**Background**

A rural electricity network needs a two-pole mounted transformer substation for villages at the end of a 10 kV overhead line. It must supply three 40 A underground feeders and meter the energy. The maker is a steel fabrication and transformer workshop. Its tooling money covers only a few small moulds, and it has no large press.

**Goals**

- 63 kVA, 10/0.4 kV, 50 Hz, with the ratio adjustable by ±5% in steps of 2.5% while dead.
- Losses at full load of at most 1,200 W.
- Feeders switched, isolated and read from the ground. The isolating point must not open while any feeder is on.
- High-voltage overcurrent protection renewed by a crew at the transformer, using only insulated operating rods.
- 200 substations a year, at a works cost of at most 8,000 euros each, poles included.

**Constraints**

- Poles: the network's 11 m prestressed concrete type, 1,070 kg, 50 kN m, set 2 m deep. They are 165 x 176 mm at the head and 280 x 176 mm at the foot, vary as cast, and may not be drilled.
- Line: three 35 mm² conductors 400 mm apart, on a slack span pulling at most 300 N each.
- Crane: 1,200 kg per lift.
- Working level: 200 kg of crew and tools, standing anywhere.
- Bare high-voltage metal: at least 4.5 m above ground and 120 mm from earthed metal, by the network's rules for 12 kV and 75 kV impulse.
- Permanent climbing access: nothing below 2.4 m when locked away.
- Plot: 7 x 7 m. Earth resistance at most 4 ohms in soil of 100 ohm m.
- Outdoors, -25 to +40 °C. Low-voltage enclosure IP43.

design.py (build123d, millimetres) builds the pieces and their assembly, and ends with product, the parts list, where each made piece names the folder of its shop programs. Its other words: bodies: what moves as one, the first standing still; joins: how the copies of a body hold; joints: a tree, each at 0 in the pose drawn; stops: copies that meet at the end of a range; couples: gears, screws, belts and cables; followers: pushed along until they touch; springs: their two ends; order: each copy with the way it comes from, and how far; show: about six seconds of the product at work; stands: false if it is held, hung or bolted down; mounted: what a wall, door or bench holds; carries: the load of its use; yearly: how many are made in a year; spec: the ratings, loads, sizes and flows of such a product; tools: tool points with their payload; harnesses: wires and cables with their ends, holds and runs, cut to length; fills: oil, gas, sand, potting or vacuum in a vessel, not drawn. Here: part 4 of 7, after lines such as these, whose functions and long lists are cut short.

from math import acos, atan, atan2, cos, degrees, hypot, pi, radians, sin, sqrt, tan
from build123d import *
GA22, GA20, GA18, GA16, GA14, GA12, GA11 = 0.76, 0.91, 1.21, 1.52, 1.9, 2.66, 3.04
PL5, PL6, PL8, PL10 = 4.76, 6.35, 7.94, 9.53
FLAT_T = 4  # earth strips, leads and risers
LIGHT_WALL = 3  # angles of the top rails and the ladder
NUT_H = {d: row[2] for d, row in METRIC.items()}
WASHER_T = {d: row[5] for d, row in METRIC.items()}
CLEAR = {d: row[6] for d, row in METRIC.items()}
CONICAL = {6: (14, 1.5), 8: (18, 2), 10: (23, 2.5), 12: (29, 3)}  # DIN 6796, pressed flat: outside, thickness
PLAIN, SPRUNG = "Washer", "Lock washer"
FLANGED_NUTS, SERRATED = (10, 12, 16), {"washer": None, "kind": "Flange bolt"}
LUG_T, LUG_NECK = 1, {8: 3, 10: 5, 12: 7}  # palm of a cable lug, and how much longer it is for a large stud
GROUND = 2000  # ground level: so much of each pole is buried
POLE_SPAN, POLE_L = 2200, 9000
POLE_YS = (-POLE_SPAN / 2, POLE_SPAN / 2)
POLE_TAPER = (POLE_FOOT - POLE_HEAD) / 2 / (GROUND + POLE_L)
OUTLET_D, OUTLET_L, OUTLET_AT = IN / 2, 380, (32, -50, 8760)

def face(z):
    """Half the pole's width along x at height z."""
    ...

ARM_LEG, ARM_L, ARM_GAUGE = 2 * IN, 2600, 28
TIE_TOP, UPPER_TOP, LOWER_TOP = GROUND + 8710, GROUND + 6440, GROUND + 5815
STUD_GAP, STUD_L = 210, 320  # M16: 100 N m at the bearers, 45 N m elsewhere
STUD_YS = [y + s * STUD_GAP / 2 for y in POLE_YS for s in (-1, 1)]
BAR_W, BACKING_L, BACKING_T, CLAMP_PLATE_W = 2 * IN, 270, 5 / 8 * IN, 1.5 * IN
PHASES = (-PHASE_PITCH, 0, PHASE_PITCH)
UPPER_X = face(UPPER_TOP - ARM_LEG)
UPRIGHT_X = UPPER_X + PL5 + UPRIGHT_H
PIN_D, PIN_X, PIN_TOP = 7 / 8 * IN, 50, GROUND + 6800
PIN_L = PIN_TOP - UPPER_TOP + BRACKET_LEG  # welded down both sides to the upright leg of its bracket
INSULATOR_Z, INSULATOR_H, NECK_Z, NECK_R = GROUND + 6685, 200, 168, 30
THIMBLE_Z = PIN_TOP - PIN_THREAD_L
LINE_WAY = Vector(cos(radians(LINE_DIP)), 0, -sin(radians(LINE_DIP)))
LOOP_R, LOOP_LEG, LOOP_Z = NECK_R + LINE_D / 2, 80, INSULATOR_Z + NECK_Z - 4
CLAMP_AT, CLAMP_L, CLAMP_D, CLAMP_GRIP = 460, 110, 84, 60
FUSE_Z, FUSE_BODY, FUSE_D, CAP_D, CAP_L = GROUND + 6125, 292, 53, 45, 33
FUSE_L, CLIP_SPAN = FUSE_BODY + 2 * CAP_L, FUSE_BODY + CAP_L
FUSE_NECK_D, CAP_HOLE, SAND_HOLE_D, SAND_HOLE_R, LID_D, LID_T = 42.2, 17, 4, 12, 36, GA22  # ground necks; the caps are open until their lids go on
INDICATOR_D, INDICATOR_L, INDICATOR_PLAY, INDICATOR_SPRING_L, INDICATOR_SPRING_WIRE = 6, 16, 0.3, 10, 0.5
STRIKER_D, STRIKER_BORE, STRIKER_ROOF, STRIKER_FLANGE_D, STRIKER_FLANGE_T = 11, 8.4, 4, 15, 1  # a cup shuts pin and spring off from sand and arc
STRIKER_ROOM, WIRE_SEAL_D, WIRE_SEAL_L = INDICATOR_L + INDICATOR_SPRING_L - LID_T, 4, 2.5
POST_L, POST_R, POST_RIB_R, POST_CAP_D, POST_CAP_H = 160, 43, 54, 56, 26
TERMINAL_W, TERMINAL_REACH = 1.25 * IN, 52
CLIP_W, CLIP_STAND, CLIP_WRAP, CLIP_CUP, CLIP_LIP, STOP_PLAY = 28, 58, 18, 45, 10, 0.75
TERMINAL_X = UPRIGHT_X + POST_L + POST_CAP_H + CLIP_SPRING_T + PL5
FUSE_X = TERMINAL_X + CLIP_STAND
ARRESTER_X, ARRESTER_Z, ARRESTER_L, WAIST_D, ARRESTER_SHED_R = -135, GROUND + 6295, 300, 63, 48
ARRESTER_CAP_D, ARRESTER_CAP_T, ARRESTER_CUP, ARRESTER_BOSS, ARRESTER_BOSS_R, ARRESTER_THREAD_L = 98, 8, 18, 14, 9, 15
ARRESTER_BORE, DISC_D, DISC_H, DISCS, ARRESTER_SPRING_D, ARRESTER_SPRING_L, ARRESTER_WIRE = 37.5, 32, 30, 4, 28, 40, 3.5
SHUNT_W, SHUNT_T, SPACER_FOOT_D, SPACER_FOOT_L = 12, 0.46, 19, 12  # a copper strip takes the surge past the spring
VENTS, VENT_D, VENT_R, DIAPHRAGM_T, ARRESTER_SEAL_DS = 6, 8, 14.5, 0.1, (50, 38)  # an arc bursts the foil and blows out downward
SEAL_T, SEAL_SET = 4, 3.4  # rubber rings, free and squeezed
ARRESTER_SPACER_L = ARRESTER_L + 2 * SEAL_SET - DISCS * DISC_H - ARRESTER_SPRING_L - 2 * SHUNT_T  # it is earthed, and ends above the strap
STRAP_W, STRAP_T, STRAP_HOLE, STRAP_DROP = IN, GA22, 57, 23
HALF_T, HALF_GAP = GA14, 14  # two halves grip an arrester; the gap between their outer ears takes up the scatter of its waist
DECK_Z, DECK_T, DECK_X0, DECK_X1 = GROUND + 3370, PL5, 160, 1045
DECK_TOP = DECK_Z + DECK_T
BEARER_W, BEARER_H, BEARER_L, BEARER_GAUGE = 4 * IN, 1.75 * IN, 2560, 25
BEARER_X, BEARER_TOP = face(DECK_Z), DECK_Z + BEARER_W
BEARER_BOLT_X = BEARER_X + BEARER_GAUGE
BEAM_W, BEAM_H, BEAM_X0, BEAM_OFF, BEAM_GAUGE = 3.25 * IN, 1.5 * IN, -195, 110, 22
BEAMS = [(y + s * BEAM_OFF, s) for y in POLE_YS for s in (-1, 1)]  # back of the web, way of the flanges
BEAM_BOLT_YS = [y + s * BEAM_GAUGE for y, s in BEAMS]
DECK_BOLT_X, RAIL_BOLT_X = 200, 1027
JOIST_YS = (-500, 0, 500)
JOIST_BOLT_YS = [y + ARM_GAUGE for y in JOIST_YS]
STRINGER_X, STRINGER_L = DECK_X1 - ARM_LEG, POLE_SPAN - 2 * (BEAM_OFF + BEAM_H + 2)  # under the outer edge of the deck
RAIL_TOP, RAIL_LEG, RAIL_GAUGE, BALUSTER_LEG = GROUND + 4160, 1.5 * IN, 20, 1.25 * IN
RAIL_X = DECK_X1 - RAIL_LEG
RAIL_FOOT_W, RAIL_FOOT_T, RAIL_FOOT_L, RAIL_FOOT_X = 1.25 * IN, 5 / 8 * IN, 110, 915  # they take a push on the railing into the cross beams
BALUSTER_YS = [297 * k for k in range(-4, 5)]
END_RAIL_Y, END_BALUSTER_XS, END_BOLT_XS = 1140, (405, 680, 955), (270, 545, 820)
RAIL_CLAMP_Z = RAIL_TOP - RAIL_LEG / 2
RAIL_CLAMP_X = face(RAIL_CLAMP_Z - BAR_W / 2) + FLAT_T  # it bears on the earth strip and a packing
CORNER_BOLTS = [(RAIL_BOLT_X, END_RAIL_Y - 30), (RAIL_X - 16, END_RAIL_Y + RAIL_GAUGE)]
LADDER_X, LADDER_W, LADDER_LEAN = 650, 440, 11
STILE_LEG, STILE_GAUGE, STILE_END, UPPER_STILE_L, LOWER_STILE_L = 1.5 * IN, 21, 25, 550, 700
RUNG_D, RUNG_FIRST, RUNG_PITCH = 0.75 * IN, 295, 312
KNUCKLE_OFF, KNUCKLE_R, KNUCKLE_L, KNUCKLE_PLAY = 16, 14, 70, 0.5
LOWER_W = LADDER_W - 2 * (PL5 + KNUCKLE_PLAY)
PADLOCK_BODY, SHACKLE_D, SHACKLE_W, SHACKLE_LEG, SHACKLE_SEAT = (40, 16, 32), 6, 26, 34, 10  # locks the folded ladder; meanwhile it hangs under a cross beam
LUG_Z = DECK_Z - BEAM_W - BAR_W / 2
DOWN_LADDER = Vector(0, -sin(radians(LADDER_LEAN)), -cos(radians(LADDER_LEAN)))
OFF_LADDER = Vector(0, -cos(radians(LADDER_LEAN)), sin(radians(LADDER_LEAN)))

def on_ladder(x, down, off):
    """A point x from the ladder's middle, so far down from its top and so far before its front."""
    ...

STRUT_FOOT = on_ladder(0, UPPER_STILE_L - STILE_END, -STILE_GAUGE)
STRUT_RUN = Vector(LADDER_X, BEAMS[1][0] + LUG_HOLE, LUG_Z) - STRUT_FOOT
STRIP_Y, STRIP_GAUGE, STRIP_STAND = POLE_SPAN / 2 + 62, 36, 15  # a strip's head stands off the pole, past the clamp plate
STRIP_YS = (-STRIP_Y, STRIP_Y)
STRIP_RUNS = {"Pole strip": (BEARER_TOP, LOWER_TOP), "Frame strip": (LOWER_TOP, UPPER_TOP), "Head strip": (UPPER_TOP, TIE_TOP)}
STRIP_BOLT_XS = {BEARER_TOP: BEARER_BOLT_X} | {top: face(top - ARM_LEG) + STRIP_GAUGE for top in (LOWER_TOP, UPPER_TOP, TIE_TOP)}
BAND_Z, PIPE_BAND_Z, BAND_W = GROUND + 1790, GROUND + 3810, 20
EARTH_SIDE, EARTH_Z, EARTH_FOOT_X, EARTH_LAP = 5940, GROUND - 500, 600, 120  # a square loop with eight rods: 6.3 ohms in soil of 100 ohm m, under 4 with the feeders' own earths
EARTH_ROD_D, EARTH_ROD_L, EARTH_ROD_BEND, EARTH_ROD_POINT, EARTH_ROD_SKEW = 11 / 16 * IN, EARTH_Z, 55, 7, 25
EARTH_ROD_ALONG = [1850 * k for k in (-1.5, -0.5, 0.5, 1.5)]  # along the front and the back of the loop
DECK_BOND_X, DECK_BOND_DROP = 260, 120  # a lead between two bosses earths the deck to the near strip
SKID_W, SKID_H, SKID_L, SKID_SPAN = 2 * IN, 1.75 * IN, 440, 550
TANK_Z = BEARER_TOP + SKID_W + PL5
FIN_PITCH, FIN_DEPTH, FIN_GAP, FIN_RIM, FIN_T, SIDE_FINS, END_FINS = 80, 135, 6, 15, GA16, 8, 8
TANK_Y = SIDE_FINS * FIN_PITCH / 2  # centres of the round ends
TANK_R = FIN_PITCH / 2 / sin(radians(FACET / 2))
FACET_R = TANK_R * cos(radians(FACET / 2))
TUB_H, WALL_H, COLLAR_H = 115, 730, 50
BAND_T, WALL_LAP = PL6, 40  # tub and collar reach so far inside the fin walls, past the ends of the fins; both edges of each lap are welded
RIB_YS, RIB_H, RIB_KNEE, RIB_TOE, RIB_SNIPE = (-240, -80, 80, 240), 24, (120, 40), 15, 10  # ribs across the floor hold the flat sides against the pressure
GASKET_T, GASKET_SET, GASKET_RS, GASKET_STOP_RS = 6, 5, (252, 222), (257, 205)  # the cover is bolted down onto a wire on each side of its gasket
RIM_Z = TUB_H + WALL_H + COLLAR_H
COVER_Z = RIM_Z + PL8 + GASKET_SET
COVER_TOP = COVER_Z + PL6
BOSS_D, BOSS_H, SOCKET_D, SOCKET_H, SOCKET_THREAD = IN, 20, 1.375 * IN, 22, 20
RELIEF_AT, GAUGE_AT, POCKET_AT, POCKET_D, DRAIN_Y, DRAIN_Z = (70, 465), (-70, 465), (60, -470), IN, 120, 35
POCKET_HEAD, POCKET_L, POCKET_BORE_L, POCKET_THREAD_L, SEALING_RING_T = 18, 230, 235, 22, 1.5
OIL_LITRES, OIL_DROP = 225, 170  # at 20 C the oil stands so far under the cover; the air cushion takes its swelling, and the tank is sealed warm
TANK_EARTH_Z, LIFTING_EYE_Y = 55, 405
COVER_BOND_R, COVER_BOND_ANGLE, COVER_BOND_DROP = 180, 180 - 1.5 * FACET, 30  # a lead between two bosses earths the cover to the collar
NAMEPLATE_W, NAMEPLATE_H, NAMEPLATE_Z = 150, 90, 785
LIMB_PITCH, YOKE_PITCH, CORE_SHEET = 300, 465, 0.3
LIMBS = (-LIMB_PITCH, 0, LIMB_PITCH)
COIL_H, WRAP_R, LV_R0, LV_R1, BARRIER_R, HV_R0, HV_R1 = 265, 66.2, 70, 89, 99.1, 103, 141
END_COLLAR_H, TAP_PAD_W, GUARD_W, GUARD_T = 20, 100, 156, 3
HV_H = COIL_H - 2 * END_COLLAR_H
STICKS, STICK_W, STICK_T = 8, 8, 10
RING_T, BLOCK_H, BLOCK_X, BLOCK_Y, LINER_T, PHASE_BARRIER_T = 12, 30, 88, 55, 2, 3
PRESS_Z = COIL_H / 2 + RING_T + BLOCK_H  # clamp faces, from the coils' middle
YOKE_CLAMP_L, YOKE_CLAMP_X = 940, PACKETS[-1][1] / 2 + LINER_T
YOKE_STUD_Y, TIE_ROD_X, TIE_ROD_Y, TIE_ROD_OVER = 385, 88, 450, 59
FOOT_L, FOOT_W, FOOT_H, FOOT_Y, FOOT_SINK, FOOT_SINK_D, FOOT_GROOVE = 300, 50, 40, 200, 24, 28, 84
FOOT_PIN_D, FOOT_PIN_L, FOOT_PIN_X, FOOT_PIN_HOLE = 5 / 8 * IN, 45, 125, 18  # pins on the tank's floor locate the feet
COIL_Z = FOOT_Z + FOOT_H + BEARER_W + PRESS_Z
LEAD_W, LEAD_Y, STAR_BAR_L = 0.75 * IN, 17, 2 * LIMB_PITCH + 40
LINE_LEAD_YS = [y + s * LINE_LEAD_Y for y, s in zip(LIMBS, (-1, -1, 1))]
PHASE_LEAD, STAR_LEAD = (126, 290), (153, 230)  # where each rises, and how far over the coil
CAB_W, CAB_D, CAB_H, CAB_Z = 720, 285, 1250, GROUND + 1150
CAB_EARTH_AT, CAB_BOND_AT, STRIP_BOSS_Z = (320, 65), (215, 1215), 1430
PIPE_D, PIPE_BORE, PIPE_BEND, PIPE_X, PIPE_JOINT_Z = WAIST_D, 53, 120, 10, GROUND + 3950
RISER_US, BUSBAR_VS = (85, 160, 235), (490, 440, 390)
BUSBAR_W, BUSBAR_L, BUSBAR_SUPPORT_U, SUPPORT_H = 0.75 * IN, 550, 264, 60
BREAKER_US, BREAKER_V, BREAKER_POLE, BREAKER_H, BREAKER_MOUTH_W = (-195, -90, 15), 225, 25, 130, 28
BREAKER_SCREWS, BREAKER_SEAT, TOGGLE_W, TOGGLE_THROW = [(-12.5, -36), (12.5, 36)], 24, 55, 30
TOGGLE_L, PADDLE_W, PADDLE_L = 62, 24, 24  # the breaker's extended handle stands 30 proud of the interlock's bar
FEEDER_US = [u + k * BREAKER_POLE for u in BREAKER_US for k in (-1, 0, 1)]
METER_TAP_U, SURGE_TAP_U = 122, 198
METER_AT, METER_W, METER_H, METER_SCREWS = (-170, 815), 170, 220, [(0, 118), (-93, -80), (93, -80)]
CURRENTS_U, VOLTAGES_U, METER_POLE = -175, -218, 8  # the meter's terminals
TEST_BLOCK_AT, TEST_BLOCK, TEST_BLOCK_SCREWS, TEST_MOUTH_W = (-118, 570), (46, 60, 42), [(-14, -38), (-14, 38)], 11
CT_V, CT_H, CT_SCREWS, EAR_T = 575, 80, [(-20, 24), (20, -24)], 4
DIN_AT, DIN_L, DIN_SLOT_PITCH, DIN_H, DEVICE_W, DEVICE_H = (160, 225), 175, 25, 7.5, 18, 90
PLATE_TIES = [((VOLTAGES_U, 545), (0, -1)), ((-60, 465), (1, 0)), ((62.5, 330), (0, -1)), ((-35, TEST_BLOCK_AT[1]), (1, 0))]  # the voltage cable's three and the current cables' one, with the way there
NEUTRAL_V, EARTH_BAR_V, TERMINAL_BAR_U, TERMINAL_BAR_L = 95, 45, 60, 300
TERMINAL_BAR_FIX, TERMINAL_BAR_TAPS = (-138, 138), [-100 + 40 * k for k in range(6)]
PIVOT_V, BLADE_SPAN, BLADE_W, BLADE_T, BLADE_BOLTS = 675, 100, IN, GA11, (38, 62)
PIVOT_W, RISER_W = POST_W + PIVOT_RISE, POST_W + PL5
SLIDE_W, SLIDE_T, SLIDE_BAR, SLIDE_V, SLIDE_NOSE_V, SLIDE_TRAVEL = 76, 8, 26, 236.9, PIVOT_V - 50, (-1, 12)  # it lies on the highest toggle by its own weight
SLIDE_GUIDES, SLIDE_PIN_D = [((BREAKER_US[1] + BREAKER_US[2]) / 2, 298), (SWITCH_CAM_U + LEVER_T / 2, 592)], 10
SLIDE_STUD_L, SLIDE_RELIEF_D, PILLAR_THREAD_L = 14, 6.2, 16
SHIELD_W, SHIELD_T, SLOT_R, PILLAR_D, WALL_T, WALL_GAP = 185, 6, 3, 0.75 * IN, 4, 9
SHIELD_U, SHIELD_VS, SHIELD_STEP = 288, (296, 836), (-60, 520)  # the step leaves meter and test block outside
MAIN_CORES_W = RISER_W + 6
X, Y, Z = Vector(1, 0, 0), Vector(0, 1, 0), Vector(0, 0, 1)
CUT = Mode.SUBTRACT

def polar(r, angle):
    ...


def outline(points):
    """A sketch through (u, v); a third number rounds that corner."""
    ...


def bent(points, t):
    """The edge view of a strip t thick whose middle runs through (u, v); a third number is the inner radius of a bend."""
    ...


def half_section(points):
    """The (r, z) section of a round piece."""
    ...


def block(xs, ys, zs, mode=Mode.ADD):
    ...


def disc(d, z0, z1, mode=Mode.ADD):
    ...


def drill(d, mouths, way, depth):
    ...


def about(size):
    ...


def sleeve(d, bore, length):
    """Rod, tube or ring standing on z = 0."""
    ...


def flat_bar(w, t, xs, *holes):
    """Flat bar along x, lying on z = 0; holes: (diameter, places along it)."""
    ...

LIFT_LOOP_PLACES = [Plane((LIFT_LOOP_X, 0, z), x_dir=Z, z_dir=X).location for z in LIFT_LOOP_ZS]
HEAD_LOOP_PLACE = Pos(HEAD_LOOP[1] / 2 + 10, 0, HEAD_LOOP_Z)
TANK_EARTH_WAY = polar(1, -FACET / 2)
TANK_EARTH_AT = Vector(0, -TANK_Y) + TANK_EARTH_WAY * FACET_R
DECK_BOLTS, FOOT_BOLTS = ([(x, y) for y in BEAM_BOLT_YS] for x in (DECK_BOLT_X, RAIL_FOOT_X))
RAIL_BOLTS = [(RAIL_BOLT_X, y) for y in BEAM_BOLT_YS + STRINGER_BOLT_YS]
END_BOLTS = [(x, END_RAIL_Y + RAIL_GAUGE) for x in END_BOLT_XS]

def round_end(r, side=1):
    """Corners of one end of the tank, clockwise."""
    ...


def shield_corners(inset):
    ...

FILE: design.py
def make_shield_wall():
    # One strip, bent hot round a form; its notches go over what is already wired
    (low, high), (u, v), t = SHIELD_VS, SHIELD_STEP, WALL_T
    leads = FEEDER_US + [at + k * DEVICE_W for at in (METER_TAP_U, SURGE_TAP_U) for k in (-1, 0, 1)]
    notches = [  # width, depth, places
        (11, BREAKER_MOUTH_W + 8, [(at, low) for at in leads]), (SLIDE_BAR + 4, SLIDE_W + 25, SLIDE_GUIDES[:1]), (18, MAIN_CORES_W + 14, [(at, high) for at in RISER_US]),
        (16, 11.5, [(PLATE_TIES[2][0][0], low), (VOLTAGES_U, v)]), (24, 23, [(u, TEST_BLOCK_AT[1])]),
    ]
    with BuildPart() as p:
        line = [(SHIELD_U - t / 2, v + 0.2), *[(*corner, t) for corner in shield_corners(t / 2)], (SHIELD_U - t / 2, v - 0.2)]
        extrude(Plane.XY.offset(WALL_GAP) * bent(line, t), SHIELD_W - WALL_GAP)
        for width, depth, places in notches:
            with Locations(*places):
                block(about(width), about(width), (0, depth), CUT)
    return p.part


def make_shield_pillar():
    with BuildPart() as p:
        disc(PILLAR_D, 0, SHIELD_W)
        drill(6, [(0, 0)], Z, PILLAR_THREAD_L)  # M6
        drill(6, [(0, 0, SHIELD_W)], -Z, PILLAR_THREAD_L)
    return p.part


def riser(phase):
    span = PIVOT_V - BUSBAR_VS[phase]
    return flat_bar(BUSBAR_W, FLAT_T, (-12, span + 12), (CLEAR[8], (0, span)))


def make_short_riser():
    return riser(0)


def make_middle_riser():
    return riser(1)


def make_long_riser():
    return riser(2)


def make_busbar():
    return flat_bar(BUSBAR_W, PL6, about(BUSBAR_L), (CLEAR[6], (-BUSBAR_SUPPORT_U, BUSBAR_SUPPORT_U)), (CLEAR[8], RISER_US), (6, [*FEEDER_US, METER_TAP_U, SURGE_TAP_U]))  # taps M6


def make_busbar_bush():
    return sleeve(BUSBAR_W, CLEAR[8], SUPPORT_H - RISER_W - FLAT_T)


def make_terminal_bar():
    return flat_bar(BUSBAR_W, PL8, about(TERMINAL_BAR_L), (CLEAR[6], TERMINAL_BAR_FIX), (8, TERMINAL_BAR_TAPS))  # taps M8


def make_busbar_support():
    with BuildPart() as p:
        revolve(half_section([(0, 0), (16, 0), (16, 10, 2), (11, 16, 3), (11, 24, 2), (18, 30, 2), (11, 36, 2), (11, 44, 3), (14, 50, 2), (14, SUPPORT_H), (0, SUPPORT_H)]), Axis.Z)
        drill(6, [(0, 0)], Z, 14)
        drill(6, [(0, 0, SUPPORT_H)], -Z, 14)
    return p.part


def make_breaker_case():
    poles = (-BREAKER_POLE, 0, BREAKER_POLE)
    with BuildPart() as p:
        block(about(3 * BREAKER_POLE), about(BREAKER_H), (0, 60))
        block(about(3 * BREAKER_POLE), about(52), (60, 68))
        fillet(p.edges().filter_by(Axis.Z), 2)
        block(about(12.2), about(15.25), (TOGGLE_W, 68), CUT)
        drill(16.2, [(-6.1, 0, TOGGLE_W)], X, 12.2)
        for s in (-1, 1):
            drill(11, [(u, s * BREAKER_H / 2, BREAKER_MOUTH_W) for u in poles], Y * -s, 3)
            drill(11, [(u, s * 54, 60) for u in poles], -Z, 14)
        drill(4.5, BREAKER_SCREWS, Z, BREAKER_SEAT)
        drill(10, [(u, v, BREAKER_SEAT) for u, v in BREAKER_SCREWS], Z, 60)
    return p.part


def make_breaker_toggle():
    with BuildPart() as p:
        with BuildSketch(Plane.YZ):
            Circle(8)
            with Locations((0, TOGGLE_L / 2)):
                RectangleRounded(8, TOGGLE_L, 2)
        extrude(amount=6, both=True)
        with BuildSketch(Plane.YZ), Locations((0, TOGGLE_L - PADDLE_L / 2)):
            RectangleRounded(8, PADDLE_L, 2)
        extrude(amount=PADDLE_W / 2, both=True)
    return p.part


def make_current_transformer():
    with BuildPart() as p:
        extrude(Plane.XZ * outline([(-29, 0), (29, 0), (29, CT_H, 8), (-29, CT_H, 8)]), 16, both=True)
        block(about(58), about(62), (0, EAR_T))
        block(about(21), about(32), (RISER_W - 3.5, RISER_W + FLAT_T + 3.5), CUT)
        drill(4.5, CT_SCREWS, Z, EAR_T)
    return p.part


def make_meter():
    with BuildPart() as p:
        with BuildSketch():
            RectangleRounded(METER_W, METER_H, 8)
        extrude(amount=72)
        block(about(METER_W), (-METER_H / 2, -55), (50, 72), CUT)
        block(about(100), (30, 70), (70, 72), CUT)
        with Locations(*METER_SCREWS):
            disc(22, 0, EAR_T)
        drill(4.5, METER_SCREWS, Z, EAR_T)
    return p.part


def make_test_block():
    w, h, t = TEST_BLOCK
    with BuildPart() as p:
        with BuildSketch():
            RectangleRounded(w, h, 2)
        extrude(amount=t)
        drill(5, [(u, (k - 2.5) * METER_POLE, t) for u in (-16, 0, 16) for k in range(6)], -Z, 8)  # terminal and shorting screws
        with BuildSketch(), Locations(*TEST_BLOCK_SCREWS):
            SlotCenterToCenter(8, 12, rotation=90)
        extrude(amount=EAR_T)
        drill(4.5, TEST_BLOCK_SCREWS, Z, EAR_T)
    return p.part


def make_din_rail():
    # IEC 60715 top hat, 35 x 7.5
    low, high = 0.5, DIN_H - 0.5
    with BuildPart() as p:
        extrude(Plane.YZ * bent([(-17.5, high), (-13, high, 0.5), (-13, low, 0.5), (13, low, 0.5), (13, high, 0.5), (17.5, high)], 1), DIN_L / 2, both=True)
        with BuildSketch(), GridLocations(DIN_SLOT_PITCH, 0, DIN_L // DIN_SLOT_PITCH, 1):
            SlotOverall(15, 5.3)
        extrude(amount=1, mode=CUT)
    return p.part


def modular_device():
    """One module on a DIN foot, with a terminal at each end; z = 0 is the front of the rail's lips."""
    half = [(17.65, 0), (17.65, -1.2), (16, -1.2), (16, -5), (DEVICE_H / 2, -5), (DEVICE_H / 2, 44, 2), (22.5, 44), (22.5, 62, 2)]
    extrude(Plane.YZ * outline(half + [(-v, *rest) for v, *rest in reversed(half)]), DEVICE_W / 2 - 0.2, both=True)
    drill(7, [(0, v, 44) for v in about(DEVICE_H - 20)], -Z, 8)


def make_lv_arrester():
    with BuildPart() as p:
        modular_device()
        block(about(10), (6, 14), (61, 62), CUT)  # window of its flag
    return p.part


def make_meter_fuse():
    with BuildPart() as p:
        modular_device()
        block(about(14), (12, 20), (62, 68))  # grip of its carrier
    return p.part


# ---------------------------------------------------------------- places, joins and order of assembly

PLACES, BODIES, JOINS = {}, {"frame": []}, []


def frame(at, z=Z, x=None):
    return Plane(Vector(*at), x_dir=x or (Y if abs(z.X) > 0.999 else X if abs(z.X) < 1e-9 else Z), z_dir=z).location


def put(name, places, body=None):
    """Notes where copies of a piece stand, and gives their names."""
    had = PLACES.setdefault(name, [])
    names = [f"{name}-{len(had) + k + 1}" for k in range(len(places))]
    had.extend(places)
    if body:
        BODIES.setdefault(body, []).extend(names)
    return names


def join(kind, many, few):
    """Joins each of many to one of few, sharing them out in even runs."""
    JOINS.extend([name, few[k * len(few) // len(many)], kind] for k, name in enumerate(many))


def step(names, way, travel):
    return {"put": names, "from": list(way), "travel": travel}


def singly(names, way, travel):
    return [step([name], way, travel) for name in names]


def led(names, *moves):
    return {"put": names, "path": [list(move) for move in moves]}


def via(steps, *moves):
    """The steps, each with more moves on its way out."""
    return [led(s["put"], Vector(*s["from"]) * s["travel"], *moves) for s in steps]


def laid(names, how):
    return {"put": names, "in_place": how}


def group(name, steps, way, travel):
    return [{"group": name, "steps": steps}, step([f"@{name}"], way, travel)]


def washers(washer, d, seats, way, travel, body):
    """The step of plain or conical washers, if there are any, and their thickness."""
    if not washer:
        return [], 0
    return [step(put(f"{washer} M{d}", [frame(p, way) for p in seats], body), way, travel)], WASHER_T[d] if washer == PLAIN else CONICAL[d][1]


def screwed(d, length, seats, way, washer=PLAIN, kind="Bolt", body=None):
    """Bolts or screws whose heads bear at the seats, from the side way."""
    steps, rise = washers(washer, d, seats, way, 5, body)
    return steps + [step(put(f"{kind} M{d}x{length}", [frame(Vector(*p) + way * rise, way) for p in seats], body), way, length + 1)]


def nutted(d, seats, way, travel, washer=PLAIN, body=None, kind="Nut"):
    steps, rise = washers(washer, d, seats, way, travel, body)
    return steps + [step(put(f"{kind} M{d}", [frame(Vector(*p) + way * rise, way) for p in seats], body), way, travel - rise)]


def flanged(d, seats, way, travel):
    """Serrated nuts: the hum doesn't loosen them, and they bite through the paint and bond the steel."""
    return nutted(d, seats, way, travel, washer=None, kind="Flange nut")


def lugged(d, faces, way, bolt=0, body=None, kind="Nut"):
    """A conical washer and a nut, or a bolt of that length, on the cable lug that lies on each face."""
    washers, seats = put(f"Lock washer M{d}", [frame(p + way * LUG_T, way) for p in faces], body), [p + way * (LUG_T + CONICAL[d][1]) for p in faces]
    return [step(washers, way, 24), *(screwed(d, bolt, seats, way, washer=None) if bolt else nutted(d, seats, way, 22, washer=None, body=body, kind=kind))]


def bond_boss(face_at, way):
    """A stainless boss, whose unpainted face takes the lug of an earth lead."""
    return put("Boss", [frame(face_at - way * BOSS_H, way)])


def bond_bolts(faces):
    return [s for at, way in faces for s in lugged(10, [at], way, 16)]


def bolted(d, length, seats, way, grip, travel=0, soft=False, **nut):
    """Through bolts: the large ones have serrated flanges under head and nut, the small ones washer and nut; on a soft face the head is plain, with a washer."""
    nuts, head = (flanged, SERRATED) if d in FLANGED_NUTS else (nutted, {"washer": None})
    return screwed(d, length, seats, way, **({} if soft else head)) + nuts(d, [Vector(*p) - way * grip for p in seats], -way, travel or round(length - grip) + 2, **nut)


def studded(d, length, middles, way, front, back):
    """Threaded rods with a flange nut at each end, so far before and behind their middles."""
    rods = put(f"Stud M{d}x{length}", [frame(p + way * (length / 2), way) for p in middles])
    ends = [flanged(d, [p + w * reach for p in middles], w, round(length / 2 - reach) + 2) for w, reach in ((way, front), (-way, back))]
    return [step(rods, way, length + 10), *ends[0], *ends[1]]


def pole_clamps(z, front, back, ys=STUD_YS):
    """Studs past the poles, pulling on plates or bars whose faces lie so far before and behind their middles."""
    return studded(16, STUD_L, [Vector(0, y, z) for y in ys], X, front, back)


def clamp_plates(z, x, sides=(1, -1)):
    return [step(put("Clamp plate", [frame((s * x, y, z), X * s) for y in POLE_YS]), X * s, 60) for s in sides]


def backed_clamps(z, front, poles=POLE_YS):
    back = face(z - BAR_W / 2)
    bars = put("Backing bar", [frame((-back, y, z), -X) for y in poles])
    return [step(bars, -X, 50), *pole_clamps(z, front, back + BACKING_T, STUD_YS[-2 * len(poles):])]


def poles():
    steps = []
    for y in POLE_YS:
        here = Pos(0, y, GROUND)
        cast_in = put("Lifting loop", [here * p for p in LIFT_LOOP_PLACES]) + put("Head loop", [here * HEAD_LOOP_PLACE]) + put("Earth outlet", [here * Pos(OUTLET_AT)])
        steps.append(step(put("Pole", [here]) + cast_in, Z, GROUND))
    return steps


def bearers():
    z = DECK_Z + BEARER_W / 2
    sides = [step(put("Bearer", [frame((s * BEARER_X, 0, z), Y * s, Z)]), X * s, 100) for s in (1, -1)]
    return sides + clamp_plates(z, BEARER_X + PL5) + pole_clamps(z, BEARER_X + PL5 + PL10, BEARER_X + PL5 + PL10)


def top_ties():
    x = face(TIE_TOP - ARM_LEG)
    sides = [step(put("Crossarm", [frame((s * x, 0, TIE_TOP), Y * s, X * s)]), X * s, 100) for s in (1, -1)]
    bond = put("Head bond", [Pos(0, 0, GROUND)])
    join("weld", ["Earth outlet-1", *sides[0]["put"]], bond)
    return [*sides, *clamp_plates(TIE_TOP - ARM_GAUGE, x + PL5), *pole_clamps(TIE_TOP - ARM_GAUGE, x + PL5 + PL10, x + PL5 + PL10), step(bond, -Y, 200)]

def hv_frame():
    lower, upper = (put("Crossarm", [frame((face(top - ARM_LEG), 0, top), Y)]) for top in (LOWER_TOP, UPPER_TOP))
    uprights = put("Upright", [frame((UPRIGHT_X, y, LOWER_TOP), Z, Y) for y in PHASES])
    brackets = put("Arrester bracket", [frame((UPPER_X, y + PIN_D / 2, UPPER_TOP), X, -Z) for y in PHASES])
    pins = put("Insulator pin", [Pos(PIN_X, y, PIN_TOP - PIN_L) for y in PHASES])
    for many, few in ((uprights, lower), (uprights, upper), (brackets, upper), (pins, brackets)):
        join("weld", many, few)
    steps = group("HV frame", [{"put": lower}, step(uprights, Z, 50), step(upper, Z, 60), step(brackets, -X, 50), step(pins, Z, 50)], X, 500)
    for top in (LOWER_TOP, UPPER_TOP):
        z, x = top - ARM_GAUGE, face(top - ARM_LEG) + PL5
        steps += clamp_plates(z, x, [1]) + backed_clamps(z, x + PL10)
    return steps


def platform():
    under = DECK_Z - PL5
    beams = put("Cross beam", [frame((0, y, DECK_Z - BEAM_W / 2), X, Z * -s) for y, s in BEAMS])
    ladder_lugs = [put("Beam lug", [frame((LADDER_X + s * LADDER_W / 2, y, LUG_Z), X * s, Y * way) for s in (-1, 1)]) for y, way in BEAMS[:2]]
    pipe_lug, steps = put("Beam lug", [frame((PIPE_X - PL5 / 2, BEAMS[3][0], LUG_Z), X)]), []
    for beam, lugs in zip(beams, [*ladder_lugs, [], pipe_lug]):
        join("weld", lugs, [beam])
        steps += group(beam.lower(), [{"put": [beam]}, step(lugs, -Z, 20)], X, 1300) if lugs else [step([beam], X, 1300)]
    steps += bolted(12, 25, [(s * BEARER_BOLT_X, y, under) for y in BEAM_BOLT_YS for s in (-1, 1)], -Z, 2 * PL5)
    deck, joists = put("Deck", [Pos(0, 0, DECK_Z)]), put("Joist", [frame((0, y, DECK_Z), X, -Z) for y in JOIST_YS])
    stringer = put("Stringer", [frame((STRINGER_X, 0, DECK_Z), Y)])
    boss = bond_boss(*DECK_BOND[1])
    join("weld", joists + stringer + boss, deck)
    join("weld", joists, stringer)
    steps += group("deck", [{"put": deck}, step(stringer + boss, -Z, 20), step(joists, -Z, 20)], X, 1000)
    steps += bolted(12, 25, [(BEARER_BOLT_X, y, under) for y in JOIST_BOLT_YS], -Z, 2 * PL5)
    return steps + bolted(10, 25, [(x, y, DECK_TOP) for x, y in DECK_BOLTS], Z, DECK_T + PL5)


def railings():
    def panel(toe, heels, top):
        balusters = put("Baluster", [frame((x, y, DECK_TOP + PL6), Z, Y) for x, y in heels])
        join("weld", balusters, toe)
        join("weld", balusters, top)
        return [{"put": toe}, step(balusters, Z, 50), step(top, Z, 50)]

    toe, half = DECK_TOP + PL6, BALUSTER_LEG / 2
    end = panel(put("End toe rail", [frame((0, END_RAIL_Y, DECK_TOP), X)]), [(x + half, END_RAIL_Y + PL6) for x in END_BALUSTER_XS], put("End top rail", [frame((0, END_RAIL_Y, RAIL_TOP), X, -Z)]))
    bar = put("Backing bar", [frame((RAIL_CLAMP_X, POLE_YS[1], RAIL_CLAMP_Z), X)])
    packing = put("Rail packing", [frame((RAIL_CLAMP_X, POLE_SPAN - STRIP_Y, RAIL_CLAMP_Z), -X)])
    join("weld", ["End top rail-1", *packing], bar)
    steps = group("end railing", [*end, *singly(bar + packing, -X, 20)], X, 1000) + bolted(10, 25, [(x, y, toe) for x, y in END_BOLTS], Z, PL6 + DECK_T)
    steps += backed_clamps(RAIL_CLAMP_Z, RAIL_CLAMP_X + BACKING_T, POLE_YS[1:])
    side = panel(put("Toe rail", [frame((RAIL_X, 0, DECK_TOP), Y, Z)]), [(DECK_X1, y - half) for y in BALUSTER_YS], put("Top rail", [frame((RAIL_X, 0, RAIL_TOP), Y)]))
    feet = put("Rail foot", [Pos(RAIL_X, y, DECK_TOP) for y in BEAM_BOLT_YS])
    join("weld", feet, ["Toe rail-1"])
    steps += group("side railing", [*side, step(feet, -X, 20)], X, 200) + bolted(10, 30, [(x, y, toe) for x, y in RAIL_BOLTS], Z, PL6 + DECK_T + PL5)
    steps += bolted(10, 40, [(x, y, DECK_TOP + RAIL_FOOT_T) for x, y in FOOT_BOLTS], Z, RAIL_FOOT_T + DECK_T + PL5)
    steps += [step(put("Corner plate", [Pos(0, 0, RAIL_TOP)]), Z, 20), *bolted(8, 20, [(x, y, RAIL_TOP + GA11) for x, y in CORNER_BOLTS], Z, GA11 + LIGHT_WALL)]
    return steps


def ladder():
    def half(stile, rung, width, start, length, rung_places, knuckle_way, body):
        stiles = put(stile, [frame(on_ladder(s * width / 2, start + length / 2, 0), DOWN_LADDER * s, X * -s) for s in (-1, 1)], body)
        rungs = put(rung, [frame(on_ladder(LIGHT_WALL - width / 2, RUNG_FIRST + k * RUNG_PITCH, -LIGHT_WALL - RUNG_D / 2), X) for k in rung_places], body)
        knuckles = put("Ladder knuckle", [frame(on_ladder(s * (width + PL5) / 2, UPPER_STILE_L, 0), X * -knuckle_way, DOWN_LADDER * knuckle_way) for s in (-1, 1)], body)
        for many, few in ((rungs, stiles[:1]), (rungs, stiles[1:]), (knuckles, stiles)):
            join("weld", many, few)
        return [{"put": stiles[:1]}, step(rungs, X, 50), step(stiles[1:], X, 50), step(knuckles, OFF_LADDER, 60)]

    steps = group("upper ladder", half("Upper stile", "Upper rung", LADDER_W, 0, UPPER_STILE_L, [0], -1, None), -Y, 100)
    for s in (-1, 1):
        out, along = X * s, STRUT_RUN.normalized()
        foot = STRUT_FOOT + out * (LADDER_W / 2 + PL5)
        steps += bolted(10, 25, [on_ladder(s * (LADDER_W / 2 - LIGHT_WALL), STILE_END, -STILE_GAUGE)], -out, LIGHT_WALL + PL5)
        steps.append(step(put("Ladder strut", [frame(foot + STRUT_RUN / 2 - X.cross(along) * STILE_GAUGE, along * -s, out)]), out, 30))
        steps += bolted(10, 25, [foot - out * (PL5 + LIGHT_WALL)], -out, PL5 + 2 * LIGHT_WALL) + bolted(10, 25, [foot + STRUT_RUN - out * PL5], -out, PL5 + LIGHT_WALL)
    steps += group("lower ladder", half("Lower stile", "Lower rung", LOWER_W, UPPER_STILE_L, LOWER_STILE_L, [1, 2, 3], 1, "ladder"), DOWN_LADDER, 50)
    for s in (-1, 1):
        steps += screwed(10, 25, [on_ladder(s * (LOWER_W - KNUCKLE_PLAY) / 2, UPPER_STILE_L, KNUCKLE_OFF)], X * -s, washer=None)
        steps.append(step(put("Lock nut M10", [frame(on_ladder(s * (LADDER_W / 2 + PL5), UPPER_STILE_L, KNUCKLE_OFF), X * s)]), X * s, 20))
    return steps


def padlock():
    """Its shackle passes through a spare hole of the lower flange, and rests on the rim of that hole and the edge of the flange."""
    rim = BEAM_GAUGE + CLEAR[10] / 2
    sag = sqrt(((SHACKLE_W - SHACKLE_D) / 2) ** 2 - ((BEAM_H - rim) / 2) ** 2)
    at = (RAIL_BOLT_X, BEAMS[1][0] + (rim + BEAM_H) / 2, DECK_Z - BEAM_W + PL5 - sag - SHACKLE_LEG)
    shackle, body = (put(name, [frame(at, Z, Y)]) for name in ("Padlock shackle", "Padlock body"))
    join("linked", shackle, ["Cross beam-2"])
    return [led(shackle, Z * (SHACKLE_LEG + SHACKLE_W / 2), Y * BEAM_H), step(body, -Z, 2 * SHACKLE_SEAT)]


STRIP_OUT = Vector(1, 0, POLE_TAPER).normalized()
STRIP_BOSS = Vector(face(CAB_Z + STRIP_BOSS_Z), STRIP_Y, CAB_Z + STRIP_BOSS_Z) + STRIP_OUT * FLAT_T  # the cabinet is earthed here
DECK_BOND = [(Vector(face(DECK_Z - DECK_BOND_DROP), -STRIP_Y, DECK_Z - DECK_BOND_DROP) + STRIP_OUT * (FLAT_T + BOSS_H), STRIP_OUT), (Vector(DECK_BOND_X, -STRIP_Y, DECK_Z - BOSS_H), -Z)]


def earthing():
    downs, bosses = put("Down strip", [Pos(0, y, 0) for y in STRIP_YS]), bond_boss(*DECK_BOND[0]) + put("Boss", [frame(STRIP_BOSS, STRIP_OUT)])
    near, strap = put("Pole strip", [Pos(0, -STRIP_Y, 0)]), put("Tank strap", [Pos(0, 0, TANK_Z + TANK_EARTH_Z)])
    steps = [*group("near strip", [{"put": near}, step(strap, X, 20)], X, 200), *singly([put(name, [Pos(0, STRIP_Y, 0)])[0] for name in STRIP_RUNS], X, 200)]
    for down, boss in zip(downs, bosses):
        steps += group(down.lower(), [{"put": [down]}, step([boss], X, 30)], X, 200)
    steps += bolted(10, 25, [(STRIP_BOLT_XS[top], STRIP_Y, top + FLAT_T) for top in (LOWER_TOP, UPPER_TOP)], Z, PL5 + 2 * FLAT_T)
    steps += bolted(10, 25, [(STRIP_BOLT_XS[top], y, top) for y, top in zip(STRIP_YS, (LOWER_TOP, TIE_TOP))], Z, PL5 + FLAT_T)
    for z, way in ((BEARER_TOP + FLAT_T, Z), (DECK_Z - FLAT_T, -Z)):
        steps += bolted(10, 25, [(BEARER_BOLT_X, y, z) for y in STRIP_YS], way, PL5 + FLAT_T)
    tops = [Rot(0, 0, a) * frame((EARTH_SIDE / 2, 0, EARTH_Z + FLAT_T * (a % 180 > 0)), Z, Y) for a in (0, 90, 270, 180)]
    sides, spurs = put("Earth loop side", [top * Pos(0, 0, -FLAT_T) for top in tops]), put("Earth spur", [Pos(0, y, EARTH_Z) for y in STRIP_YS])
    rods = put("Earth rod", [top * Pos(along, 0) * Rot(0, 0, 180 - EARTH_ROD_SKEW) for top in tops[::3] for along in EARTH_ROD_ALONG])
    for many, few in ((strap, near), (bosses, downs), (downs, spurs), (spurs + sides[1:3], sides[:1]), (sides[1:3], sides[3:]), (rods, sides[::3])):
        join("weld", many, few)
    band = put("Pole band", [Pos(0, POLE_YS[0], BAND_Z)])
    join("tie", ["Pole-1", downs[0]], band)
    return [*steps, step(spurs, X, 150), step(sides[:1], X, 100), step(sides[1:3], Z, 50), step(sides[3:], -X, 100), step(rods, Z, EARTH_ROD_L), laid(band, "tied")]


def line_entry(y):
    """Pin insulator, with the line's loop, tie and clamp."""
    k = PHASES.index(y) + 1
    neck = Vector(PIN_X, y, LOOP_Z)
    insulator, cement = put("Pin insulator", [Pos(PIN_X, y, INSULATOR_Z)]), put("Pin cement", [Pos(PIN_X, y, THIMBLE_Z)])
    thimble = put("Thimble", [Pos(PIN_X, y, THIMBLE_Z)])
    loop, tie, clamp = put("Line loop", [Pos(neck)]), put("Tie wire", [Pos(neck)]), put("Line clamp", [frame(neck + LINE_WAY * CLAMP_AT, LINE_WAY, Y)])
    join("glue", insulator + thimble, cement)  # set in cement on the bench, socket upward and the thimble on a centring mandrel
    join("tie", insulator + loop, tie)
    join("clamp", clamp, loop)
    cemented = group(f"pin insulator {k}", [{"put": insulator}, step(thimble, -Z, 150), laid(cement, "poured")], Z, 150)
    return [*cemented, laid(loop, "wound"), laid(tie, "tied"), step(clamp, LINE_WAY, CLAMP_GRIP + 10)]


def post_insulator(y, z):
    ends = [frame((UPRIGHT_X, y, z), X), frame((UPRIGHT_X + POST_L, y, z), -X)]
    body, cement = put("Post insulator", ends[:1]), put("Post cement", ends)
    insert, cap = put("Post insert", ends[:1]), put("Post cap", ends[1:])
    join("glue", cement, body)  # set in cement, which keys into groove and knurl
    join("glue", insert + cap, cement)
    return group(body[0].lower(), [{"put": body}, step(insert, -X, 40), step(cap, X, 40), laid(cement, "poured")], X, 50)


FUSE_LUGS = [Vector(TERMINAL_X, y, FUSE_Z + s * (CLIP_SPAN / 2 + TERMINAL_REACH)) for y in PHASES for s in (-1, 1)]
CLIPS = [Vector(FUSE_X, y, FUSE_Z + z) for y in PHASES for z in about(CLIP_SPAN)]


def fuse_bases():
    seats = [(y, FUSE_Z + s * CLIP_SPAN / 2, Z * s) for y in PHASES for s in (-1, 1)]
    steps = [s for y, z, way in seats for s in post_insulator(y, z)]
    steps += screwed(12, 25, [(UPRIGHT_X - PL5, y, z) for y, z, way in seats], -X, SPRUNG) + bolted(10, 30, [(UPRIGHT_X - PL5, y, FUSE_Z) for y in PHASES], -X, PL5)
    steps.append(step(put("Clip spring", [frame(at, X, Z) for at in CLIPS]), X, 100))
    for name, x in (("Fuse terminal", -PL5), ("Fuse clip", CLIP_STAND), ("Fuse stop", GA22)):
        steps.append(step(put(name, [frame((TERMINAL_X + x, y, z), X, way) for y, z, way in seats]), X, 100))
    steps += screwed(10, 30, [(TERMINAL_X + GA22 + PL5, y, z) for y, z, way in seats], X, SPRUNG)
    return steps + screwed(8, 20, [at - X * PL5 for at in FUSE_LUGS], -X, washer=None)


def fuse(y):
    """The wound core is soldered into the open caps from outside; sand is shaken in round the core and down its bore before the upper lid goes on."""
    body = f"fuse {PHASES.index(y) + 1}"
    low, high = (frame((FUSE_X, y, FUSE_Z - s * FUSE_L / 2), Z * s) for s in (1, -1))
    tube, caps = put("Fuse tube", [Pos(FUSE_X, y, FUSE_Z)], body), put("Fuse cap", [low, high], body)
    cup, element = (put(name, [low * Pos(0, 0, LID_T)], body) for name in ("Striker cup", "Fuse element"))
    core, seal = (put(name, [low * Pos(0, 0, LID_T + z)], body) for name, z in (("Fuse core", STRIKER_FLANGE_T), ("Wire seal", STRIKER_ROOM + STRIKER_ROOF - WIRE_SEAL_L)))
    lids = put("Indicator lid", [low], body) + put("Fuse lid", [high], body)
    pin, spring, wire = put("Indicator", [low], body), put("Indicator spring", [low * Pos(0, 0, INDICATOR_L)], body), put("Hold wire", [high], body)
    join("glue", caps, tube)  # sealed with heat-proof cement
    for many, few in ((caps, element), (lids, caps), (pin + lids[1:], wire), (cup, lids[:1])):
        join("solder", many, few)
    join("glue", seal, cup)
    steps = [{"put": tube}, step(caps[:1], -Z, 40), step(caps[1:], Z, 40), *group(f"{body} core", [{"put": core}, laid(element, "wound")], Z, FUSE_L)]
    striker = [{"put": pin}, step(wire, Z, 10), *singly(spring + cup, Z, FUSE_L + 10), step(lids[:1], -Z, 10), laid(seal, "poured")]
    steps += group(f"{body} indicator", striker, -Z, FUSE_L + 5)
    return group(body, [*steps, step(lids[1:], Z, 10)], X, 80)


def fuse_catches():
    return step([put("Fuse catch", [frame(at, X, Z)], f"catch {k}")[0] for k, at in enumerate(CLIPS, 1)], X, 30)


def arrester_axis(y):
    return Vector(ARRESTER_X, y + (PIN_D + PL5) / 2)


ARRESTER_ENDS = [(ARRESTER_Z - SEAL_SET, Z), (ARRESTER_Z + ARRESTER_L + SEAL_SET, -Z)]  # inner faces of the caps
ARRESTER_LUGS = [[arrester_axis(y) + Z * z - way * (ARRESTER_CAP_T + ARRESTER_BOSS) for y in PHASES] for z, way in ARRESTER_ENDS]
STRAP_LUGS = [arrester_axis(y) + Vector(STRAP_HOLE, PL5 / 2 + HALF_T + WASHER_T[8] + NUT_H[8], UPPER_TOP - STRAP_DROP) for y in PHASES]


def arrester(y):
    k, axis = PHASES.index(y) + 1, arrester_axis(y)
    ends, floor = [frame(axis + Z * z, way) for z, way in ARRESTER_ENDS], axis + Z * ARRESTER_ENDS[0][0]
    caps, foil = put("Vent cap", ends[:1]) + put("Arrester cap", ends[1:]), put("Diaphragm", ends[:1])
    seals = put("Arrester seal", [ends[0] * Pos(0, 0, DIAPHRAGM_T), ends[1]])
    cement, housing = put("Arrester cement", ends), put("Arrester housing", [Pos(axis + Z * ARRESTER_Z)])
    stack = put("Arrester spacer", ends[:1]) + put("Varistor", [Pos(floor + Z * (ARRESTER_SPACER_L + n * DISC_H)) for n in range(DISCS)])
    spring, shunt = (put(name, [Pos(floor + Z * (ARRESTER_SPACER_L + DISCS * DISC_H + SHUNT_T))]) for name in ("Arrester spring", "Spring shunt"))
    join("glue", cement, housing)  # cemented in a press, with spring and seals squeezed; the grooves then hold the caps
    join("glue", cement, caps)
    join("glue", stack[1:] + shunt, stack)  # silver-filled adhesive bonds spacer, discs and shunt into one column
    washer = put("Centring washer", [Pos(floor + Z * (SPACER_FOOT_L - SEAL_T))])
    join("press", washer, stack[:1])
    inside = [{"put": caps[:1]}, *singly(foil + seals[:1] + housing, Z, 30), laid(cement[:1], "poured")]
    column = [{"put": stack[:1]}, *singly(stack[1:] + shunt, Z, 10), step(spring, -X, 40), step(washer, -Z, 20)]
    inside += [*group(f"arrester column {k}", column, Z, ARRESTER_L + 10), *singly(seals[1:] + caps[1:], Z, 30), laid(cement[1:], "poured")]
    return group(f"arrester {k}", inside, -X, 100) + gripped(housing, axis + Z * (UPPER_TOP - STRAP_DROP))


def gripped(housing, middle):
    """Two padded halves: one bolt fixes them to the bracket, the other draws them onto the porcelain."""
    pad, halves = put("Strap pad", [Pos(middle - Z * (STRAP_W / 2))]), put("Clamp half", [frame(middle, Z * s, X) for s in (1, -1)])
    join("clamp", pad, housing)
    join("clamp", halves, pad)
    fixed, drawn = (gap + 2 * HALF_T for gap in (PL5, HALF_GAP))
    bolt, *nut = bolted(8, 30, [middle + Vector(STRAP_HOLE, -fixed / 2)], -Y, fixed, 80)
    steps = [laid(pad, "wound"), step(halves[:1], Y, 40), step(halves[1:], -Y, 40), *via([bolt], -Y * 60), *nut]
    return steps + bolted(8, 35, [middle - Vector(STRAP_HOLE, drawn / 2)], -Y, drawn, washer=None, kind="Lock nut")


def strapped(tube, middle, ears, length):
    """A padded band round a tube, its two ears drawn onto either side of a lug by a bolt of that length."""
    out, grip = Z.cross(ears), PL5 + 2 * STRAP_T
    pad, strap = put("Strap pad", [Pos(middle - Z * (STRAP_W / 2))]), put("Clamp strap", [frame(middle, Z, ears)])
    join("clamp", strap + pad, pad + tube)
    bolt = bolted(8, length, [middle + ears * STRAP_HOLE - out * (grip / 2)], -out, grip, 80)
    return [laid(pad, "wound"), laid(strap, "opened"), *via(bolt[:1], -out * 60), *bolt[1:]]


def tank_at(x, y, z):
    return Vector(x, y, TANK_Z + z)


DRAIN_AT, FILLER_AT = tank_at(-TANK_R, DRAIN_Y, DRAIN_Z), tank_at(*RELIEF_AT, COVER_TOP)
COVER_BOND_WAY = polar(1, COVER_BOND_ANGLE)
COVER_BOND = [(tank_at(0, TANK_Y, z) + COVER_BOND_WAY * r + way * BOSS_H, way) for z, r, way in ((RIM_Z - COVER_BOND_DROP, FACET_R, COVER_BOND_WAY), (COVER_TOP, COVER_BOND_R, Z))]


def oil_fitting(name, socket, way):
    """A valve or gauge, screwed down onto a sealing ring."""
    ring, fitting = (put(piece, [frame(socket + way * z, way)]) for piece, z in (("Sealing ring", SOCKET_H), (name, SOCKET_H + SEALING_RING_T)))
    return [step(ring, way, 10), step(fitting, way, OIL_DROP + 60)]


def tank():
    floor = put("Tank floor", [Pos(tank_at(0, 0, -PL5))])
    skids = put("Skid", [frame((0, s * (SKID_SPAN / 2 - BEARER_GAUGE), BEARER_TOP + SKID_W / 2), X * -s, Z) for s in (-1, 1)])
    tubs = put("Drain tub", [Pos(tank_at(0, 0, 0))]) + put("Tank tub", [frame(tank_at(0, 0, 0), Z, -X)])
    walls = []
    for s in (1, -1):
        corners = [c + tank_at(0, 0, TUB_H) for c in round_end(TANK_R, s)]
        walls += put("End wall", [frame(a, Z, b - a) for a, b in zip(corners, corners[1:])]) + put("Side wall", [frame(corners[-1], Z, Y * -s)])
    collars = put("Tank collar", [frame(tank_at(0, 0, TUB_H + WALL_H - WALL_LAP), Z, X * s) for s in (1, -1)])
    rim = put("Tank rim", [Pos(tank_at(0, 0, RIM_Z))])
    stops = [put(name, [Pos(tank_at(0, 0, COVER_Z - GASKET_SET / 2))])[0] for name in ("Outer gasket stop", "Inner gasket stop")]
    socket = put("Oil socket", [frame(DRAIN_AT, -X)])
    boss = put("Boss", [frame(TANK_EARTH_AT + tank_at(0, 0, TANK_EARTH_Z), TANK_EARTH_WAY)])
    plate = put("Nameplate", [frame(tank_at(TANK_R + FIN_DEPTH + FIN_T, FIN_PITCH, NAMEPLATE_Z), X)])
    feet = [Pos(tank_at(x, y, 0)) for x in (-FOOT_PIN_X, FOOT_PIN_X) for y in (-FOOT_Y, FOOT_Y)]
    pins, pads = put("Foot pin", feet), put("Foot pad", feet)
    ribs, bond = put("Floor rib", [frame(tank_at(0, y, 0), -Y) for y in RIB_YS]), bond_boss(*COVER_BOND[0])
    seams = [(skids + tubs + pins + ribs, floor), (ribs, tubs[::-1]), (bond, collars[:1]), (tubs[:1], tubs[1:]), (walls, tubs), (walls, walls[1:] + walls[:1]), (walls, collars), (collars[:1], collars[1:]), (collars, rim)]
    seams += [(["Side wall-2", "Side wall-1"], tubs), (["Side wall-2", "Side wall-1"], collars), (socket + boss, tubs), (stops, rim)]
    seams.append((plate, ["Side wall-1"]))  # the nameplate is riveted to a carrier that is welded across two fins
    for many, few in seams:
        join("weld", many, few)
    steps = [{"put": floor}, step(skids, -Z, 20), step(pins, Z, 20), *singly(tubs, Z, WALL_H), step(ribs, Z, WALL_H), *singly(walls + collars, Z, WALL_H + 10)]
    steps += [step(bond, COVER_BOND_WAY, 30), step(rim, Z, 20), step(stops, Z, 20)]
    return [*steps, step(socket, -X, 30), step(boss, TANK_EARTH_WAY, 30), step(plate, X, 20), step(pads, Z, COVER_TOP), *oil_fitting("Drain valve", DRAIN_AT, -X)]


def yoke_clamps(s):
    z, steps = COIL_Z + s * (PRESS_Z + BEARER_W / 2), []
    for side in (1, -1):
        steps.append(step(put("Clamp liner", [frame(tank_at(side * (YOKE_CLAMP_X - LINER_T), 0, z), X * side)]), Z * s, 120))
        steps.append(step(put("Yoke clamp", [frame(tank_at(side * YOKE_CLAMP_X, 0, z), Y * side, Z)]), Z * s, 120))
    return steps + studded(12, 180, [tank_at(0, y, z) for y in (-YOKE_STUD_Y, YOKE_STUD_Y)], X, YOKE_CLAMP_X + PL5, YOKE_CLAMP_X + PL5)


def end_insulation(y, s):
    ring = put("End ring", [frame(tank_at(0, y, COIL_Z + s * COIL_H / 2), Z * s)])
    blocks = put("Press block", [frame(tank_at(a * BLOCK_X, y + b * BLOCK_Y, COIL_Z + s * (COIL_H / 2 + RING_T)), Z * s) for a in (-1, 1) for b in (-1, 1)])
    join("glue", blocks, ring)
    return ring, blocks


def hv_winding(k):
    """An HV coil on its barrier, between its collars, with the lead from its first layer."""
    def at(z):
        return Pos(tank_at(0, LIMBS[k], COIL_Z + z))

    barrier, hv, collars = put("Duct barrier", [at(-COIL_H / 2)]), put("HV coil", [at(-HV_H / 2)]), put("End collar", [at(-COIL_H / 2), at(HV_H / 2)])
    wire, tube = (put(name, [Pos(tank_at(0, LINE_LEAD_YS[k], 0))]) for name in ("Line lead", "Line tube"))
    guard = put("Tap guard", [frame(tank_at(-HV_R1 - GUARD_T, LIMBS[k], COIL_Z), X)])
    join("glue", barrier + collars + guard, hv)
    join("weld", wire, hv)
    steps = [{"put": barrier}, step(hv, Z, COIL_H), step(collars[:1], -Z, 30), step(collars[1:], Z, 30), *group(f"line lead {k + 1}", [{"put": wire}, {"put": tube, "along": wire[0]}], Z, 30)]
    return barrier, group(f"HV winding {k + 1}", [*steps, step(guard, Z, COIL_H + 10)], -Z, YOKE_PITCH + 20)


def coil_block(y):
    """The coils of one limb; the LV leads are welded on before any insulation is near."""
    foot = Pos(tank_at(0, y, COIL_Z - COIL_H / 2))
    lv, (barrier, hv) = put("LV coil", [foot]), hv_winding(LIMBS.index(y))
    leads = [put(name, [foot * Pos(0, s * LEAD_Y, COIL_H)])[0] for name, s in (("Phase lead", 1), ("Star lead", -1))]
    wrap, sticks = put("Core wrap", [foot * Pos(0, 0, -RING_T)]), put("Duct stick", [foot * Rot(0, 0, (k + 0.5) * 360 / STICKS) * frame((LV_R1, 0, 0), X, Z) for k in range(STICKS)])
    (lower, under), (upper, over) = end_insulation(y, -1), end_insulation(y, 1)
    join("weld", leads, lv)
    join("glue", wrap + sticks, lv)
    join("glue", sticks, barrier)
    steps = [{"put": lv}, step(leads, Z, 30), step(wrap, -Z, YOKE_PITCH), step(sticks, -Z, YOKE_PITCH), *hv, step(lower, -Z, 30), step(under, -Z, 30)]
    return group(f"coils {LIMBS.index(y) + 1}", [*steps, led(upper, Z * (RING_T + 0.5), X * 85, Z * PHASE_LEAD[1]), step(over, Z, 200)], Z, YOKE_PITCH + 20)
